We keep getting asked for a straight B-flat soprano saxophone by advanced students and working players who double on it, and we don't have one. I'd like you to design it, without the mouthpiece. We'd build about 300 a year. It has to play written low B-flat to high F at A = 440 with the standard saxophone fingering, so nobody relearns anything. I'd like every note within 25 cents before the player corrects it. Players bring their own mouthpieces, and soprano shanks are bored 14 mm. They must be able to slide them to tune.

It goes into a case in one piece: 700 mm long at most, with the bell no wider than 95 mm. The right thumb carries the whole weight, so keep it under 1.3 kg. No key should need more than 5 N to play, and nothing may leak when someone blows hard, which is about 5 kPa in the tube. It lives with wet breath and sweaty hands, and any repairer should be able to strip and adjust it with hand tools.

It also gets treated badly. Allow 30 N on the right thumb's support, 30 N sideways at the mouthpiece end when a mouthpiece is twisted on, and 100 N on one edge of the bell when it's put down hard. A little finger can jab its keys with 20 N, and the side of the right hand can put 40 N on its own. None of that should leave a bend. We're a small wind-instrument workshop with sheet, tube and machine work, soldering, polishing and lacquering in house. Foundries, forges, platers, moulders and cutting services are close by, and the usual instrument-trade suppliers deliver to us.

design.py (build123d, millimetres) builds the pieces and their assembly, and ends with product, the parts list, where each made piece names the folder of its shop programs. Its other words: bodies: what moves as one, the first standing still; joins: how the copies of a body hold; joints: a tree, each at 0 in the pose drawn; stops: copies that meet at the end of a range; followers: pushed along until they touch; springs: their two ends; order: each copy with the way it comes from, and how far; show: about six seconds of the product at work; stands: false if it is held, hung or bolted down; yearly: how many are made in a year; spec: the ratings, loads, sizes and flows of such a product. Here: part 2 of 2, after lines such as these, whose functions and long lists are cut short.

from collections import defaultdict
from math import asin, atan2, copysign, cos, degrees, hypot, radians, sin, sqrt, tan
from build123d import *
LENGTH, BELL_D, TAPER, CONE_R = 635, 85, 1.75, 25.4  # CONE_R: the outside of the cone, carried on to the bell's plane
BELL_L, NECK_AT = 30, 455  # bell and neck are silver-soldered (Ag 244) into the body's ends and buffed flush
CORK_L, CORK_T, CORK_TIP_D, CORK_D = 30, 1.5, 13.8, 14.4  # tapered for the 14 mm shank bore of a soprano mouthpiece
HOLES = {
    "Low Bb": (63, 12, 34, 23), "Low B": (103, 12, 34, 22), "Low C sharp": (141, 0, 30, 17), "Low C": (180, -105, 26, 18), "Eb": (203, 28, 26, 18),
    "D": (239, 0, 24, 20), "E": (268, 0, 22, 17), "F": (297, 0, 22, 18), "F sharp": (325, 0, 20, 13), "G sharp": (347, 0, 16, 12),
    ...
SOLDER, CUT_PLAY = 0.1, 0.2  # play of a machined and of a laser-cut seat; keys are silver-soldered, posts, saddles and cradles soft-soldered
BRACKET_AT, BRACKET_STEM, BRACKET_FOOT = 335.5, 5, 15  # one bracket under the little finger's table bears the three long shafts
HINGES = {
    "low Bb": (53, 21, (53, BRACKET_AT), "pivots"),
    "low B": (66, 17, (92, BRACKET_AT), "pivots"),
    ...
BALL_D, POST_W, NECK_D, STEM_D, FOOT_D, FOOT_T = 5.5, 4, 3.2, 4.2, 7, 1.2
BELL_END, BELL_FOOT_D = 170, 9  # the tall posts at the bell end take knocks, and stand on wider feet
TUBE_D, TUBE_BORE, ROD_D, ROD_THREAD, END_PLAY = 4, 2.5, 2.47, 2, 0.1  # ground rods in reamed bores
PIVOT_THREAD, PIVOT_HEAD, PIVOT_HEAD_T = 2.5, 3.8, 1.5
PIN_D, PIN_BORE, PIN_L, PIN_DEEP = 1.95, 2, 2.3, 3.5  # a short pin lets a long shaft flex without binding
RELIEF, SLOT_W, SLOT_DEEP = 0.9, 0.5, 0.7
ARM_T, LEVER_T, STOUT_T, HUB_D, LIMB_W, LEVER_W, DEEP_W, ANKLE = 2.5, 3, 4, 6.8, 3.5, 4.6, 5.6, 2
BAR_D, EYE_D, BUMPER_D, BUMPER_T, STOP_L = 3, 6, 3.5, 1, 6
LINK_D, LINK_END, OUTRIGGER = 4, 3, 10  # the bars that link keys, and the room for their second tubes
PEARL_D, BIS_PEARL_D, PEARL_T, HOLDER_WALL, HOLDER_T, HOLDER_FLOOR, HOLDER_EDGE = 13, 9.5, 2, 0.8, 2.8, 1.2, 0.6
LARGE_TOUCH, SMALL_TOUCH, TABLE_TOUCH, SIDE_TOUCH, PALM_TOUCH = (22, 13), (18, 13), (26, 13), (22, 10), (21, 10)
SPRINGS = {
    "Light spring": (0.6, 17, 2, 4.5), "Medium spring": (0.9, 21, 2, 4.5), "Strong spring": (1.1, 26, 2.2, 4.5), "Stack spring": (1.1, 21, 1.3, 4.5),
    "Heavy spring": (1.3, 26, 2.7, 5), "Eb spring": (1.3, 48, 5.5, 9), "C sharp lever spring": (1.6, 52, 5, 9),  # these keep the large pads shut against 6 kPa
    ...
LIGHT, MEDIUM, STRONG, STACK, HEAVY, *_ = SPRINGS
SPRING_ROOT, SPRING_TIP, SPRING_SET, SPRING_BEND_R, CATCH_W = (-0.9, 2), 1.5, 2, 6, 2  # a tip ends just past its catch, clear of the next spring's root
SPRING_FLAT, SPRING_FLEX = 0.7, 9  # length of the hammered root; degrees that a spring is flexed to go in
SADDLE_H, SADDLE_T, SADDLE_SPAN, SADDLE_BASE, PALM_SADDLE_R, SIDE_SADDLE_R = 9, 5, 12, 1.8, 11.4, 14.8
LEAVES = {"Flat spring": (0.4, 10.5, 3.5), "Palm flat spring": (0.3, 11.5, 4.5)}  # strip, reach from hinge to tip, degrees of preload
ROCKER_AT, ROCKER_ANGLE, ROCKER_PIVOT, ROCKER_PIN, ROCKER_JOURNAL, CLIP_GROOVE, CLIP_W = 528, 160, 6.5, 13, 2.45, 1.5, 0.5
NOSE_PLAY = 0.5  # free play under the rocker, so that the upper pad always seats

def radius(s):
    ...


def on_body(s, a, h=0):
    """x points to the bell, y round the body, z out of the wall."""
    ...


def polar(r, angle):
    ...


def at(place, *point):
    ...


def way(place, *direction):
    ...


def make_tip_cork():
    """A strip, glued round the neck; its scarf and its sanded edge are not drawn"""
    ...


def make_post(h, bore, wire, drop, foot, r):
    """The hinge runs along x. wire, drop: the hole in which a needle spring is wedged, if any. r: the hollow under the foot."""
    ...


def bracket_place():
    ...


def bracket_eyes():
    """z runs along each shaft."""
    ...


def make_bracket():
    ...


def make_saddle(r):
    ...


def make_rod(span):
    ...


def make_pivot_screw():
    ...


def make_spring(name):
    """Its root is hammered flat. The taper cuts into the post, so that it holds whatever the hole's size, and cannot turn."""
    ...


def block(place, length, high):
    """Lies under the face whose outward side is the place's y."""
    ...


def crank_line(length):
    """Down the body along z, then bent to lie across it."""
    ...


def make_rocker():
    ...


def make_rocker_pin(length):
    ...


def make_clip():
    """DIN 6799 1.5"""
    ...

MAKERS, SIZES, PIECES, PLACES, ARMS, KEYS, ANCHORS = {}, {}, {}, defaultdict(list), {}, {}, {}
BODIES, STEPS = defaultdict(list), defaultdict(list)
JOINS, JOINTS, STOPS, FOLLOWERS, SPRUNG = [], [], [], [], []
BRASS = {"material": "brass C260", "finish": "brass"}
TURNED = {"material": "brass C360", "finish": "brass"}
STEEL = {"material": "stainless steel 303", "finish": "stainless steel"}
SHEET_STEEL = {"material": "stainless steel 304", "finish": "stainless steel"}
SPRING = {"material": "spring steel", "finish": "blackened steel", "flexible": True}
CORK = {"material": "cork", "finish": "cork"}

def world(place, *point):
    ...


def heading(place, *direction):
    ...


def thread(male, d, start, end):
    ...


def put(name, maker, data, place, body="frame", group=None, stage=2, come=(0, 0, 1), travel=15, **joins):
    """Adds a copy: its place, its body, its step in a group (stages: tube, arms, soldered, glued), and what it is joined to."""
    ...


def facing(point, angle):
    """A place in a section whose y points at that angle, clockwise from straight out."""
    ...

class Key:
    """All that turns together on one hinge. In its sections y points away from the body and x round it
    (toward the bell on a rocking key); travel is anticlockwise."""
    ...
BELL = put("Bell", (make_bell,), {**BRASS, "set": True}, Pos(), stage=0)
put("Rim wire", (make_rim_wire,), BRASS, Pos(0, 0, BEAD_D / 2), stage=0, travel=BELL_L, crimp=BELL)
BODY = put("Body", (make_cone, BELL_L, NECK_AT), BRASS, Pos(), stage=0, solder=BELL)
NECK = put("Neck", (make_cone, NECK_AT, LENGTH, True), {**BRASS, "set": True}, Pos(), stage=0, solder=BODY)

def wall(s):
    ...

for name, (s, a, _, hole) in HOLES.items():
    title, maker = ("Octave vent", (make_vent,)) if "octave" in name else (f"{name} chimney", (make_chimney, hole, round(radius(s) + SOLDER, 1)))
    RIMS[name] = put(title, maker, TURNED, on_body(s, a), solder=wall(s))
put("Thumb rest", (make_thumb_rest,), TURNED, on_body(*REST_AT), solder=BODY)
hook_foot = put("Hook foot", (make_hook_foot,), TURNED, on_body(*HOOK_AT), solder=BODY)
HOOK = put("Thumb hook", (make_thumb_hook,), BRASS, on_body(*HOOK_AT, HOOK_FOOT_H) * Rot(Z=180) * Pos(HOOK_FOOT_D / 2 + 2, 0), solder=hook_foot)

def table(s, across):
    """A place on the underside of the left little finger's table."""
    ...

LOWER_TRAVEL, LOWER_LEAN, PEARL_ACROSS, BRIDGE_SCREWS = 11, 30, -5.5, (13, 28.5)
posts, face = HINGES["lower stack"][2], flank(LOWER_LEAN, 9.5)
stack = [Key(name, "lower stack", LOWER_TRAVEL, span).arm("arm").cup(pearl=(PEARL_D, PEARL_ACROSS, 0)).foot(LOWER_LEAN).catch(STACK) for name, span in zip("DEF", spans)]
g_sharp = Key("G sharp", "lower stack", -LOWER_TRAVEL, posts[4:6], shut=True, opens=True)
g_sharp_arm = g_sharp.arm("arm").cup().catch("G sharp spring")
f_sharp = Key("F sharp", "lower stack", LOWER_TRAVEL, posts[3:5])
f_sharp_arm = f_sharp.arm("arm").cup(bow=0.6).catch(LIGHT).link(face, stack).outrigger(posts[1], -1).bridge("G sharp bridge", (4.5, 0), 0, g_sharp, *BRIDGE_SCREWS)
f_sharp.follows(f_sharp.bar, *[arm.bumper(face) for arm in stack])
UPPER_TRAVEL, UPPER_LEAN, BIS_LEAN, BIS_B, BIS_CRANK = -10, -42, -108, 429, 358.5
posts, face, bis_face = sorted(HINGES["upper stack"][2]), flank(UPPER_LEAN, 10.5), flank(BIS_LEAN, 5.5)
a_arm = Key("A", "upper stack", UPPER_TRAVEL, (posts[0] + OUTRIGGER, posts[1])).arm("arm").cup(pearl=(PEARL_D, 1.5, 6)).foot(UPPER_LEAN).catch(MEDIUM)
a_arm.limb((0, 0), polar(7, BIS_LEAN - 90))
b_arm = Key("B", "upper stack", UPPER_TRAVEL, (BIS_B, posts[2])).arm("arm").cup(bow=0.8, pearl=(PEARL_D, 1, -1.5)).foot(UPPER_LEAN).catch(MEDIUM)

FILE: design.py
top_c = Key("C", "upper stack", UPPER_TRAVEL, posts[2:])
top_c.arm("arm").cup().catch(LIGHT).link(face, [a_arm, b_arm]).outrigger(posts[1], 1)
top_c.follows(top_c.bar, a_arm.bumper(face), b_arm.bumper(face))
bis = Key("Bis", "upper stack", UPPER_TRAVEL, (posts[1] + OUTRIGGER, BIS_B))

arm = bis.arm("arm").cup(pearl=(BIS_PEARL_D, 2.5, 2)).catch(LIGHT).link(bis_face, [a_arm], BIS_CRANK).outrigger(posts[0], 1)

# The bent end of the bis bar lies under the bridge's second screw: B with F, E or D gives B flat. The screw is set with both pads shut.
screw = f_sharp_arm.plate * Pos(-BRIDGE_SCREWS[1], 0)
shut = (f_sharp_arm.place * Rot(Z=LOWER_TRAVEL) * screw).inverse() * arm.place * Rot(Z=UPPER_TRAVEL) * arm.bar_place
line = crank_line(SIZES["Bis bar"][0])
end, run = at(shut, *(line @ 1)), way(shut, *(line % 1))
slope = run.Z / run.Y
tip = screw * Pos(0, 0, end.Z - end.Y * slope + abs(slope) * BUMPER_D / 2 + hypot(1, slope) * LINK_D / 2 + BUMPER_T)
bis.follows(bis.bar, a_arm.bumper(bis_face), f_sharp_arm.corked_screw(tip))  # its own pearl also shuts it

# Right little finger: low C stands open, E flat is shut.
C_EB = 198
posts = HINGES["low C"][2]
key = Key("Low C", "low C", 11, (posts[0], C_EB))
key.arm("cup arm").cup(bow=4).foot(35)
key.arm("touch arm", 196).seat(on_body(199, -37.5, 21), -14, 4, 5, bow=-1).roller_touch("Small roller touch", SMALL_TOUCH).catch(STRONG)
key = Key("Eb", "low C", 12, (C_EB, posts[1]), shut=True)
key.arm("cup arm").cup(bow=0.5).foot(-42, moved=True, bow=-1)
key.arm("touch arm", 216).seat(on_body(214, -35, 21), -14, 4, 4, bow=-1).roller_touch("Small roller touch", SMALL_TOUCH, 180).catch("Eb spring")

key = Key("Side F sharp", "side F sharp", -10, shut=True)
key.arm("pearl arm", 253).seat(on_body(253, -41, 16), -44, 4, 4, bow=0).button()
key.arm("foot", 287).foot(33, moved=True, bow=1.6).catch(STRONG)
key.arm("cup arm").cup()

# Bell keys and the left little finger's table
TABLE_A, TABLE_H, LOW_BB_TRAVEL, LOW_B_TRAVEL = 56, 29.5, 14.5, 11.25  # the link turns B so far
c_sharp = Key("Low C sharp", "low C sharp", -15, shut=True, opens=True)
c_sharp.arm("cup arm").cup(bow=0.5)
c_sharp_tail = c_sharp.arm("tail", 167).catch("C sharp spring")

low_bb = Key("Low Bb", "low Bb", LOW_BB_TRAVEL)
low_bb.arm("cup arm").cup(bow=0.6)
low_bb.arm("foot", 79).foot(17, bow=1).catch("Low Bb spring")
bb_arm = low_bb.arm("touch arm", 313).seat(table(312.5, 19), TABLE_A, 8.5, 7, bow=-1).touch("Table touch")

# The B flat touch carries B with it, by a screw in a bar under its arm.
face = bb_arm.face * Pos(-6, -LIMB_W) * Rot(Z=180)
low_b = Key("Low B", "low B", LOW_B_TRAVEL)
low_b.arm("cup arm").cup(bow=-1).bridge("C sharp bridge", (10, 4), 14, c_sharp, 21)
low_b.arm("foot", 118).foot(31).catch("Low B spring")
arm = low_b.arm("touch arm", 321.5, LEVER_T, SHEET_STEEL).seat(table(331.5, 23), TABLE_A, 2, 21.5, width=4).roller_touch("Large roller touch", LARGE_TOUCH, -90)
arm.link(arm.flat(bb_arm.place * face), [bb_arm]).limb(at(arm.face, -2, -LIMB_W / 2), arm.eye)
low_b.follows(*low_b.screws, bb_arm.bumper(face))  # its own touch also shuts it


def hold_shut(arm, tail, face, *via):
    """A lever's corked finger under the round nose of a cup key's tail. The lever rests there, so that its spring presses the pad."""
    arm.limb(at(face, -2, -LIMB_W / 2), *via)
    nose = tail.local(arm.place * face * Pos(0, BUMPER_T + LIMB_W / 2)).position
    tail.limb((0, 0), (nose.X, nose.Y))
    arm.key.stop(False, arm.bumper(face), tail.copy)
    tail.key.follows(tail.copy, arm.cork)  # the cup also stays down while its neighbour's bridge is on it


key = Key("C sharp lever", "C sharp lever", 9.5)
hold_shut(key.arm("finger", c_sharp_tail.s), c_sharp_tail, Pos(-11, -10) * Rot(Z=26), (-6.5, -10.3), (0, 0))
key.arm("catch", 213).catch("C sharp lever spring")
key.arm("touch arm", 330.5, STOUT_T).seat(table(333, 8), TABLE_A, 0, 11.7).roller_touch("Small roller touch", SMALL_TOUCH, 90).foot(-20, moved=True)

key = Key("G sharp lever", "G sharp lever", 7)
arm = key.arm("finger", g_sharp_arm.s).catch(HEAVY)
hold_shut(arm, g_sharp_arm, Pos(-10.5, -8.5) * Rot(Z=25), (-7, -8.8), (0, 0))
key.arm("touch arm", 352, LEVER_T).seat(table(350.5, 16), TABLE_A, 6, 26, width=DEEP_W).touch("Table touch", 180).foot(-30, moved=True, bow=-1, long=True)

# High E and G turn on long shafts beside the upper stack.
key = Key("High E", "high E", 9, shut=True)
key.arm("touch arm", 374, STOUT_T).seat(on_body(371, -104, 19), -100, 2, 3, bow=-0.5).touch("Side touch", 90)
key.arm("foot", 482).foot(-24, moved=True, bow=-1.2).catch(MEDIUM)
key.arm("cup arm").cup(bow=-0.5)

key = Key("Palm F", "palm F", 11, shut=True)
key.arm("touch arm", 428).seat(on_body(428, 68, 16.5), 68, 2, 4, bow=-1).touch("Palm touch", -90).foot(-48, moved=True, bow=-1).catch(MEDIUM)
key.arm("cup arm").cup(bow=0.5)

g = Key("G", "G", -9)
g.arm("cup arm").cup()
g.arm("pearl arm", 388).seat(on_body(388, 24, 17.5), 14, 4, 8).button().catch("G spring")

g_tail = g.arm("tail", HOLES["Lower octave"][0])

# Octave: the thumb lever's pin holds the lower key shut and carries the rocker. While both move together the rocker's
# nose stays on their axis; if G holds the lower key, the nose dips and lifts the upper key.
OCTAVE_TRAVEL, ROCKER_TRAVEL = 8, 18
pivot, pin = polar(ROCKER_PIVOT, ROCKER_ANGLE), polar(ROCKER_PIN, ROCKER_ANGLE)
posts = sorted(HINGES["octave"][2])
thumb = Key("Octave lever", "octave", OCTAVE_TRAVEL, posts[:2])
thumb.arm("touch arm", 455).seat(on_body(455, -197, 8.8), -197, 4, 6).touch("Palm touch")
thumb.arm("foot", 475).foot(-46, moved=True).catch(STRONG)
arm = thumb.arm("pin arm", 489).limb((0, 0), pivot)
arm.eyes.append((pivot, BAR_D))
length = ROCKER_AT - arm.s - END_PLAY
place = Pos(pivot) * Rot(X=180) * Pos(0, 0, -ARM_T / 2)
rocker_pin = arm.carry("Rocker pin", (make_rocker_pin, length), TURNED, place, travel=5, solder=arm.copy)
clip_place = arm.place * place * Pos(0, 0, length + ARM_T + 2 * END_PLAY + 0.05)

lower = Key("Lower octave", "octave", OCTAVE_TRAVEL, posts[1:], shut=True, opens=True)
arm = lower.arm("arm").cup().catch("Lower octave spring")
tail = ROCKER_ANGLE - degrees(asin((LIMB_W + BAR_D) / 2 / ROCKER_PIVOT))
arm.limb((0, 0), polar(8, tail), pin, bow=-1.5).bar(pin, ROCKER_AT + 1.75)
sole = g_tail.flat(arm.place * arm.top * Pos(0.7, BUMPER_T) * Rot(Z=180))
g_tail.limb((0, 0), at(sole, 0, -ANKLE), bow=-1).shapes.append((block, sole, LIMB_W, ANKLE))
lower.follows(arm.copy, rocker_pin, g_tail.bumper(sole))
thumb.stop(False, rocker_pin, arm.copy)
g.stop(False, g_tail.cork, arm.copy)

place = thumb.section(ROCKER_AT) * Pos(pivot) * Rot(Z=ROCKER_ANGLE)
rocker = put("Octave rocker", (make_rocker,), BRASS, place, "Rocker", "rocker", come=(0, 0, -1), travel=8)
put("Clip", (make_clip,), {"bought": "DIN6799 1.5"}, clip_place * Rot(Z=180), thumb.name, "rocker", 3, (-1, 0, 0), 4)
JOINTS.append({"name": "Rocker", "type": "hinge", "on": thumb.name, "moves": "Rocker", "at": world(place), "axis": heading(place, 0, 0, -1), "range": [0, ROCKER_TRAVEL]})
FOLLOWERS.append({"joint": "Rocker", "between": [rocker, lower.bar], "toward": -1})  # the upper key's spring pushes it there

upper = Key("Upper octave", "upper octave", 9, shut=True)
arm = upper.arm("tail", ROCKER_AT)
nose = arm.local(thumb.section(ROCKER_AT)).position
face = facing((nose.X, nose.Y), degrees(atan2(nose.Y, -nose.X))) * Pos(0, -LIMB_W / 2 - NOSE_PLAY - BUMPER_T)
arm.limb(at(face, -1.5, -LIMB_W / 2), at(face, 4, -LIMB_W / 2), polar(5, -150), (0, 0)).catch("Upper octave spring")
upper.follows(arm.bumper(face), rocker)
upper.arm("cup arm").cup()

# Rocking keys: s of the saddle, travel, the touch, its s and h, the bow of its limb, the lean of the stop, and the spring
SIDE_LEAF, PALM_LEAF = LEAVES
ROCKERS = {
    "Side Bb": (352, 8, "Side touch", 318, 13, 1.5, 72, SIDE_LEAF), "Side C": (402, 8, "Side touch", 352, 22, 4, 77, SIDE_LEAF),
    "Palm D": (465, 10, "Palm touch", 451, 24, 1.5, 72, PALM_LEAF), "Palm Eb": (471, 10, "Palm touch", 449, 27, 1.5, 73, PALM_LEAF),
}
for name, (s, travel, touch, touch_s, touch_h, bow, lean, leaf) in ROCKERS.items():
    a = HOLES[name][1]
    key = Key(name, (s, a), -travel, shut=True)
    key.arm("lever").cup(bow=0.5).seat(on_body(touch_s, a, touch_h), 0, 4, 5, bow=bow, width=DEEP_W * (name == "Side C")).touch(touch).foot(lean, moved=True, long=True).flat_spring(leaf)
    place = on_body(s, a, SADDLE_H) * Location(Plane.YZ)
    title, r = ("Palm saddle", PALM_SADDLE_R) if "Palm" in name else ("Side saddle", SIDE_SADDLE_R)
    data = {**BRASS, "threads": [thread(False, ROD_THREAD, ((SADDLE_SPAN - POST_W) / 2, 0, 0), ((SADDLE_SPAN + POST_W) / 2, 0, 0))]}
    put(title, (make_saddle, r), data, place, come=(0, 1, 0), solder=wall(s))
    key.rod = place * Location(Plane.YZ) * Pos(0, 0, -(SADDLE_SPAN + POST_W) / 2)


def put_rod(span, place, group):
    data = {**STEEL, "threads": [thread(True, ROD_THREAD, (0, 0, span + RELIEF), (0, 0, span + POST_W))]}
    put(f"Rod {span + POST_W}", (make_rod, span), data, place, group=group, come=(0, 0, -1), travel=span + POST_W + 1)


def post_kind(hinge, s):
    """Its name, height, bore, spring hole and foot."""
    _, h, posts, kind = HINGES[hinge]
    title, bore = ("Pivot", PIVOT_THREAD) if kind == "pivots" else ("End", ROD_THREAD) if s == posts[-1] else ("Rod", TUBE_BORE)
    title, foot = ("Bell", BELL_FOOT_D) if kind == "pivots" and s < BELL_END else (title, FOOT_D)
    wire, _, _, drop = SPRINGS[ANCHORS[hinge, s][0]] if (hinge, s) in ANCHORS else (0, 0, 0, 0)
    return f"{title} post {h}" + f" for {wire}" * bool(wire) + " low" * (drop > 2 * BAR_D) + " on neck" * (s > NECK_AT), h, bore, wire, drop, foot


def put_spring(post, spring, place, key):
    reach = SPRINGS[spring][1] + SPRING_TIP
    copy = put(spring, (make_spring, spring), SPRING, place, group="springs", come=(tan(radians(SPRING_FLEX - SPRING_SET)), 0, -1), travel=reach + 3,
               stake=post)  # the root is flattened first and then wedged in
    STEPS["springs"][-1][1]["turn"] = {"at": world(place), "axis": heading(place, 0, -1, 0), "angle": SPRING_FLEX}  # tip first, flexed past the post behind
    tip = world(place, (reach - SPRING_ROOT[1]) * tan(radians(SPRING_SET)), 0, reach)
    SPRUNG.append({"copy": copy, "from": ["frame", world(place, 0, 0, SPRING_ROOT[0])], "to": [key.name, tip]})


# Posts with their springs, and the rods and pivot screws. A rod goes in at the first post and screws into the last.
# Each row of posts is soldered on while it is threaded on a jig rod, and each tube is then faced to its end play.
POSTS = {(hinge, s): post_kind(hinge, s) for hinge in HINGES for s in HINGES[hinge][2] if s != BRACKET_AT}
for (hinge, s), (name, h, bore, wire, drop, foot) in POSTS.items():
    r = round(max(radius(s) for (_, s), other in POSTS.items() if other[0] == name) + SOLDER, 1)
    data = TURNED if name.startswith("Rod") else {**TURNED, "threads": [thread(False, bore, (-POST_W / 2, 0, h), (POST_W / 2, 0, h))]}
    post = put(name, (make_post, h, bore, wire, drop, foot, r), data, on_body(s, HINGES[hinge][0]), solder=wall(s))
    if wire:
        put_spring(post, *ANCHORS[hinge, s])
data = {**BRASS, "threads": [thread(False, PIVOT_THREAD, at(eye, 0, 0, -POST_W / 2), at(eye, 0, 0, POST_W / 2)) for eye in bracket_eyes()]}
put("Table bracket", (make_bracket,), data, bracket_place(), come=(0, 1, 0), solder=BODY)
for hinge, (a, h, posts, kind) in HINGES.items():
    ends = [on_body(s, a, h) * Rot(Y=copysign(90, 2 * s - posts[0] - posts[-1])) * Pos(0, 0, -POST_W / 2) for s in (posts[0], posts[-1])]
    if kind == "rod":
        put_rod(abs(posts[-1] - posts[0]), ends[0], f"{hinge} pins")
        continue
    data = {**STEEL, "threads": [thread(True, PIVOT_THREAD, (0, 0, PIVOT_HEAD_T + RELIEF), (0, 0, PIVOT_HEAD_T + POST_W - 0.2))]}
    for end in ends:
        put("Pivot screw", (make_pivot_screw,), data, end * Pos(0, 0, -PIVOT_HEAD_T), group=f"{hinge} pins", come=(0, 0, -1), travel=POST_W + PIN_L + 0.5)
for name in ROCKERS:
    put_rod(SADDLE_SPAN, KEYS[name].rod, f"{name} pins")
put("Tip cork", (make_tip_cork,), {**CORK, "finish": "#8d95a3 cork"}, Pos(0, 0, LENGTH - CORK_L), group="cork", travel=CORK_L + 1, glue=NECK)

# Mounting: each key, built aside, comes on from the side a; then its hinge is pinned.
MOUNTING = {
    "upper stack": {"A": -45, "B": -45, "C": -85, "Bis": -60},
    "lower stack": {"D": 40, "E": 40, "F": 40, "G sharp": 40, "F sharp": 26},
    "side F sharp": {"Side F sharp": -75},
    "low C": {"Eb": -16, "Low C": -45},
    **{name: {name: HOLES[name][1]} for name in ROCKERS},
    "palm F": {"Palm F": 120},
    "high E": {"High E": -70},
    "upper octave": {"Upper octave": -80},
    "octave": {"Octave lever": -140, "Lower octave": -120},
    "G": {"G": -49},
    "low C sharp": {"Low C sharp": 35},
    "low B": {"Bell keys": 50},
    "low Bb": {},
    "C sharp lever": {"C sharp lever": 148},
    "G sharp lever": {"G sharp lever": 147},
}
# Low B and B flat are hooked into each other and come on as a pair.
STEPS["Bell keys"] = [(0, {"put": ["@Low B"]}), (1, {"put": ["@Low Bb"], "path": [heading(on_body(0, -45), 7, 0, 0), heading(on_body(0, -45), 0, 0, 60)]})]


def steps(group):
    return [step for _, step in sorted(STEPS[group], key=lambda entry: entry[0])]


def order():
    out = steps("frame") + steps("springs") + [{"group": name, "steps": steps(name)} for name in ("Low B", "Low Bb")]
    for hinge, keys in MOUNTING.items():
        for name, a in keys.items():
            out += [{"group": name, "steps": steps(name)}, {"put": [f"@{name}"], "from": heading(on_body(0, a), 0, 0, 1), "travel": 40}]
        out += steps(f"{hinge} pins")
    return out + steps("rocker") + steps("cork")


def fingering(pressed, seconds):
    """Presses those keys and lets go of the others."""
    played = sorted({name for note in TUNE for name in note})
    return {"move": {name: abs(KEYS[name].travel) * (name in pressed) for name in played}, "seconds": seconds}


LEFT, BOTH = ["B", "A", "G"], ["B", "A", "G", "F", "E", "D"]
TUNE = [["B"], ["B", "F"], [*LEFT, "G sharp lever"], LEFT, BOTH, [*BOTH, "Low C", "C sharp lever"], [*BOTH, "Low C"], [*BOTH, "Low C", "Low Bb"],
        [*BOTH, "Eb", "Octave lever"], ["B", "Octave lever"], ["Octave lever", "Palm D", "Palm Eb", "High E", "Palm F"], []]


def piece(name):
    return MAKERS[name](*SIZES[name])


def copies(name):
    part = piece(name)
    return [place * part for place in PLACES[name]]


if __name__ == "__main__":
    assembly = Compound(children=[
        *copies("Bell"),  # Bell
        *copies("Rim wire"),  # Rim wire
        *copies("Body"),  # Body
        *copies("Neck"),  # Neck
        *copies("Low Bb chimney"),  # Low Bb chimney
        *copies("Low B chimney"),  # Low B chimney
        *copies("Low C sharp chimney"),  # Low C sharp chimney
        *copies("Low C chimney"),  # Low C chimney
        *copies("Eb chimney"),  # Eb chimney
        *copies("D chimney"),  # D chimney
        *copies("E chimney"),  # E chimney
        *copies("F chimney"),  # F chimney
        *copies("F sharp chimney"),  # F sharp chimney
        *copies("G sharp chimney"),  # G sharp chimney
        *copies("G chimney"),  # G chimney
        *copies("A chimney"),  # A chimney
        *copies("Bis chimney"),  # Bis chimney
        *copies("B chimney"),  # B chimney
        *copies("C chimney"),  # C chimney
        *copies("Palm D chimney"),  # Palm D chimney
        *copies("Palm Eb chimney"),  # Palm Eb chimney
        *copies("High E chimney"),  # High E chimney
        *copies("Palm F chimney"),  # Palm F chimney
        *copies("Side F sharp chimney"),  # Side F sharp chimney
        *copies("Side Bb chimney"),  # Side Bb chimney
        *copies("Side C chimney"),  # Side C chimney
        *copies("Octave vent"),  # Octave vent
        *copies("Thumb rest"),  # Thumb rest
        *copies("Hook foot"),  # Hook foot
        *copies("Thumb hook"),  # Thumb hook
        *copies("Tube 16.8"),  # Tube 16.8
        *copies("D arm"),  # D arm
        *copies("Cup 24"),  # Cup 24
        *copies("Pad 24"),  # Pad 24
        *copies("Pearl holder 13"),  # Pearl holder 13
        *copies("Pearl 13"),  # Pearl 13
        *copies("Bumper"),  # Bumper
        *copies("Tube 24.8"),  # Tube 24.8
        *copies("E arm"),  # E arm
        *copies("Cup 22"),  # Cup 22
        *copies("Pad 22"),  # Pad 22
        *copies("F arm"),  # F arm
        *copies("Tube 17.8"),  # Tube 17.8
        *copies("G sharp arm"),  # G sharp arm
        *copies("Cup 16"),  # Cup 16
        *copies("Pad 16"),  # Pad 16
        *copies("Tube 19.8"),  # Tube 19.8
        *copies("F sharp arm"),  # F sharp arm
        *copies("Cup 20"),  # Cup 20
        *copies("Pad 20"),  # Pad 20
        *copies("F sharp bar"),  # F sharp bar
        *copies("Regulating screw"),  # Regulating screw
        *copies("F sharp outrigger"),  # F sharp outrigger
        *copies("Tube 7.8"),  # Tube 7.8
        *copies("Bridge stud"),  # Bridge stud
        *copies("G sharp bridge"),  # G sharp bridge
        *copies("Tube 13.8"),  # Tube 13.8
        *copies("A arm"),  # A arm
        *copies("Tube 29.8"),  # Tube 29.8
        *copies("B arm"),  # B arm
        *copies("Tube 18.8"),  # Tube 18.8
        *copies("C arm"),  # C arm
        *copies("Cup 10"),  # Cup 10
        *copies("Pad 10"),  # Pad 10
        *copies("C bar"),  # C bar
        *copies("C outrigger"),  # C outrigger
        *copies("Bis arm"),  # Bis arm
        *copies("Cup 14"),  # Cup 14
        *copies("Pad 14"),  # Pad 14
        *copies("Pearl holder 9.5"),  # Pearl holder 9.5
        *copies("Pearl 9.5"),  # Pearl 9.5
        *copies("Bis bar"),  # Bis bar
        *copies("Bis outrigger"),  # Bis outrigger
        *copies("Tube 27.8"),  # Tube 27.8
        *copies("Low C cup arm"),  # Low C cup arm
        *copies("Cup 26"),  # Cup 26
        *copies("Pad 26"),  # Pad 26
        *copies("Low C touch arm"),  # Low C touch arm
        *copies("Small roller touch"),  # Small roller touch
        *copies("Roller"),  # Roller
        *copies("Roller axle"),  # Roller axle
        *copies("Tube 21.8"),  # Tube 21.8
        *copies("Eb cup arm"),  # Eb cup arm
        *copies("Eb touch arm"),  # Eb touch arm
        *copies("Tube 61.8"),  # Tube 61.8
        *copies("Side F sharp pearl arm"),  # Side F sharp pearl arm
        *copies("Side F sharp foot"),  # Side F sharp foot
        *copies("Side F sharp cup arm"),  # Side F sharp cup arm
        *copies("Tube 47.8"),  # Tube 47.8
        *copies("Low C sharp cup arm"),  # Low C sharp cup arm
        *copies("Cup 30"),  # Cup 30
        *copies("Pad 30"),  # Pad 30
        *copies("Low C sharp tail"),  # Low C sharp tail
        *copies("Shaft 278.3"),  # Shaft 278.3
        *copies("Low Bb cup arm"),  # Low Bb cup arm
        *copies("Cup 34"),  # Cup 34
        *copies("Pad 34"),  # Pad 34
        *copies("Low Bb foot"),  # Low Bb foot
        *copies("Low Bb touch arm"),  # Low Bb touch arm
        *copies("Table touch"),  # Table touch
        *copies("Shaft 239.3"),  # Shaft 239.3
        *copies("Low B cup arm"),  # Low B cup arm
        *copies("C sharp bridge"),  # C sharp bridge
        *copies("Low B foot"),  # Low B foot
        *copies("Low B touch arm"),  # Low B touch arm
        *copies("Large roller touch"),  # Large roller touch
        *copies("Low B bar"),  # Low B bar
        *copies("Shaft 170.3"),  # Shaft 170.3
        *copies("C sharp lever finger"),  # C sharp lever finger
        *copies("C sharp lever catch"),  # C sharp lever catch
        *copies("C sharp lever touch arm"),  # C sharp lever touch arm
        *copies("Tube 26.8"),  # Tube 26.8
        *copies("G sharp lever finger"),  # G sharp lever finger
        *copies("G sharp lever touch arm"),  # G sharp lever touch arm
        *copies("Stop cork"),  # Stop cork
        *copies("Shaft 130.8"),  # Shaft 130.8
        *copies("High E touch arm"),  # High E touch arm
        *copies("Side touch"),  # Side touch
        *copies("High E foot"),  # High E foot
        *copies("High E cup arm"),  # High E cup arm
        *copies("Shaft 111.8"),  # Shaft 111.8
        *copies("Palm F touch arm"),  # Palm F touch arm
        *copies("Palm touch"),  # Palm touch
        *copies("Palm F cup arm"),  # Palm F cup arm
        *copies("Shaft 144.8"),  # Shaft 144.8
        *copies("G cup arm"),  # G cup arm
        *copies("G pearl arm"),  # G pearl arm
        *copies("G tail"),  # G tail
        *copies("Tube 40.8"),  # Tube 40.8
        *copies("Octave lever touch arm"),  # Octave lever touch arm
        *copies("Octave lever foot"),  # Octave lever foot
        *copies("Octave lever pin arm"),  # Octave lever pin arm
        *copies("Rocker pin"),  # Rocker pin
        *copies("Lower octave arm"),  # Lower octave arm
        *copies("Cup 8"),  # Cup 8
        *copies("Pad 8"),  # Pad 8
        *copies("Bar 20"),  # Bar 20
        *copies("Octave rocker"),  # Octave rocker
        *copies("Clip"),  # Clip
        *copies("Tube 43.8"),  # Tube 43.8
        *copies("Upper octave tail"),  # Upper octave tail
        *copies("Upper octave cup arm"),  # Upper octave cup arm
        *copies("Side Bb lever"),  # Side Bb lever
        *copies("Flat spring"),  # Flat spring
        *copies("Spring screw"),  # Spring screw
        *copies("Spring cradle"),  # Spring cradle
        *copies("Side saddle"),  # Side saddle
        *copies("Side C lever"),  # Side C lever
        *copies("Palm D lever"),  # Palm D lever
        *copies("Palm flat spring"),  # Palm flat spring
        *copies("Palm saddle"),  # Palm saddle
        *copies("Palm Eb lever"),  # Palm Eb lever
        *copies("Bell post 21 for 0.9"),  # Bell post 21 for 0.9
        *copies("Low Bb spring"),  # Low Bb spring
        *copies("Bell post 17 for 0.9"),  # Bell post 17 for 0.9
        *copies("Low B spring"),  # Low B spring
        *copies("Bell post 17 for 1.6 low"),  # Bell post 17 for 1.6 low
        *copies("C sharp lever spring"),  # C sharp lever spring

        *copies("Rod post 13 for 0.9"),  # Rod post 13 for 0.9
        *copies("C sharp spring"),  # C sharp spring
        *copies("End post 13"),  # End post 13
        *copies("Rod post 13 for 1.3 low"),  # Rod post 13 for 1.3 low

        *copies("Eb spring"),  # Eb spring
        *copies("End post 13 for 1.1"),  # End post 13 for 1.1
        *copies("Strong spring"),  # Strong spring
        *copies("Rod post 13"),  # Rod post 13
        *copies("Rod post 13 for 1.1"),  # Rod post 13 for 1.1
        *copies("Stack spring"),  # Stack spring
        *copies("Rod post 13 for 0.6"),  # Rod post 13 for 0.6
        *copies("Light spring"),  # Light spring
        *copies("End post 13 for 0.6"),  # End post 13 for 0.6
        *copies("G sharp spring"),  # G sharp spring
        *copies("Rod post 13 for 1.3"),  # Rod post 13 for 1.3
        *copies("Heavy spring"),  # Heavy spring
        *copies("Pivot post 17 for 1.2"),  # Pivot post 17 for 1.2
        *copies("G spring"),  # G spring
        *copies("Pivot post 17 on neck"),  # Pivot post 17 on neck
        *copies("Rod post 10 for 0.6 on neck"),  # Rod post 10 for 0.6 on neck
        *copies("Rod post 10 for 0.9 on neck"),  # Rod post 10 for 0.9 on neck
        *copies("Medium spring"),  # Medium spring
        *copies("Rod post 10 for 0.6"),  # Rod post 10 for 0.6
        *copies("End post 10 for 0.9"),  # End post 10 for 0.9
        *copies("Pivot post 17"),  # Pivot post 17
        *copies("Pivot post 17 for 0.9 on neck"),  # Pivot post 17 for 0.9 on neck
        *copies("Rod post 10 on neck"),  # Rod post 10 on neck
        *copies("Rod post 10 for 0.4 on neck"),  # Rod post 10 for 0.4 on neck
        *copies("Lower octave spring"),  # Lower octave spring
        *copies("End post 10 for 1.1"),  # End post 10 for 1.1
        *copies("Upper octave spring"),  # Upper octave spring
        *copies("End post 10 on neck"),  # End post 10 on neck
        *copies("Pivot post 10 for 0.9"),  # Pivot post 10 for 0.9
        *copies("Pivot post 10 on neck"),  # Pivot post 10 on neck
        *copies("Table bracket"),  # Table bracket
        *copies("Pivot screw"),  # Pivot screw
        *copies("Rod 56"),  # Rod 56
        *copies("Rod 58"),  # Rod 58
        *copies("Rod 137"),  # Rod 137
        *copies("Rod 35"),  # Rod 35
        *copies("Rod 70"),  # Rod 70
        *copies("Rod 112"),  # Rod 112
        *copies("Rod 73"),  # Rod 73
        *copies("Rod 52"),  # Rod 52
        *copies("Rod 16"),  # Rod 16
        *copies("Tip cork"),  # Tip cork
    ])

product = {
    "name": "Straight soprano saxophone",
    "yearly": 300,
    "pieces": PIECES,
    "bodies": BODIES,
    "joins": JOINS,
    "joints": JOINTS,
    "stops": STOPS,
    "followers": FOLLOWERS,
    "springs": SPRUNG,
    "order": order(),
    "show": [fingering(note, 0.5) for note in TUNE],
    "stands": False,  # the player holds it on the right thumb; laid down, it rolls until a key meets the floor
    "spec": {"size": [LENGTH, None, BELL_D], "grams": 1100,
             "loads": [{"on": HOOK, "newtons": 30, "way": heading(Pos(), 0, 0, 1)},  # three times its weight
                       {"joint": "Low Bb", "newtons": 20}, {"joint": "Side C", "newtons": 40}],  # a little finger's and a palm's full force
             "flows": [{"of": "air", "bar": 0.06, "in": world(Pos(), 0, 0, LENGTH - 2), "out": world(Pos(), 0, 0, 5), "bore": 9}]},
}
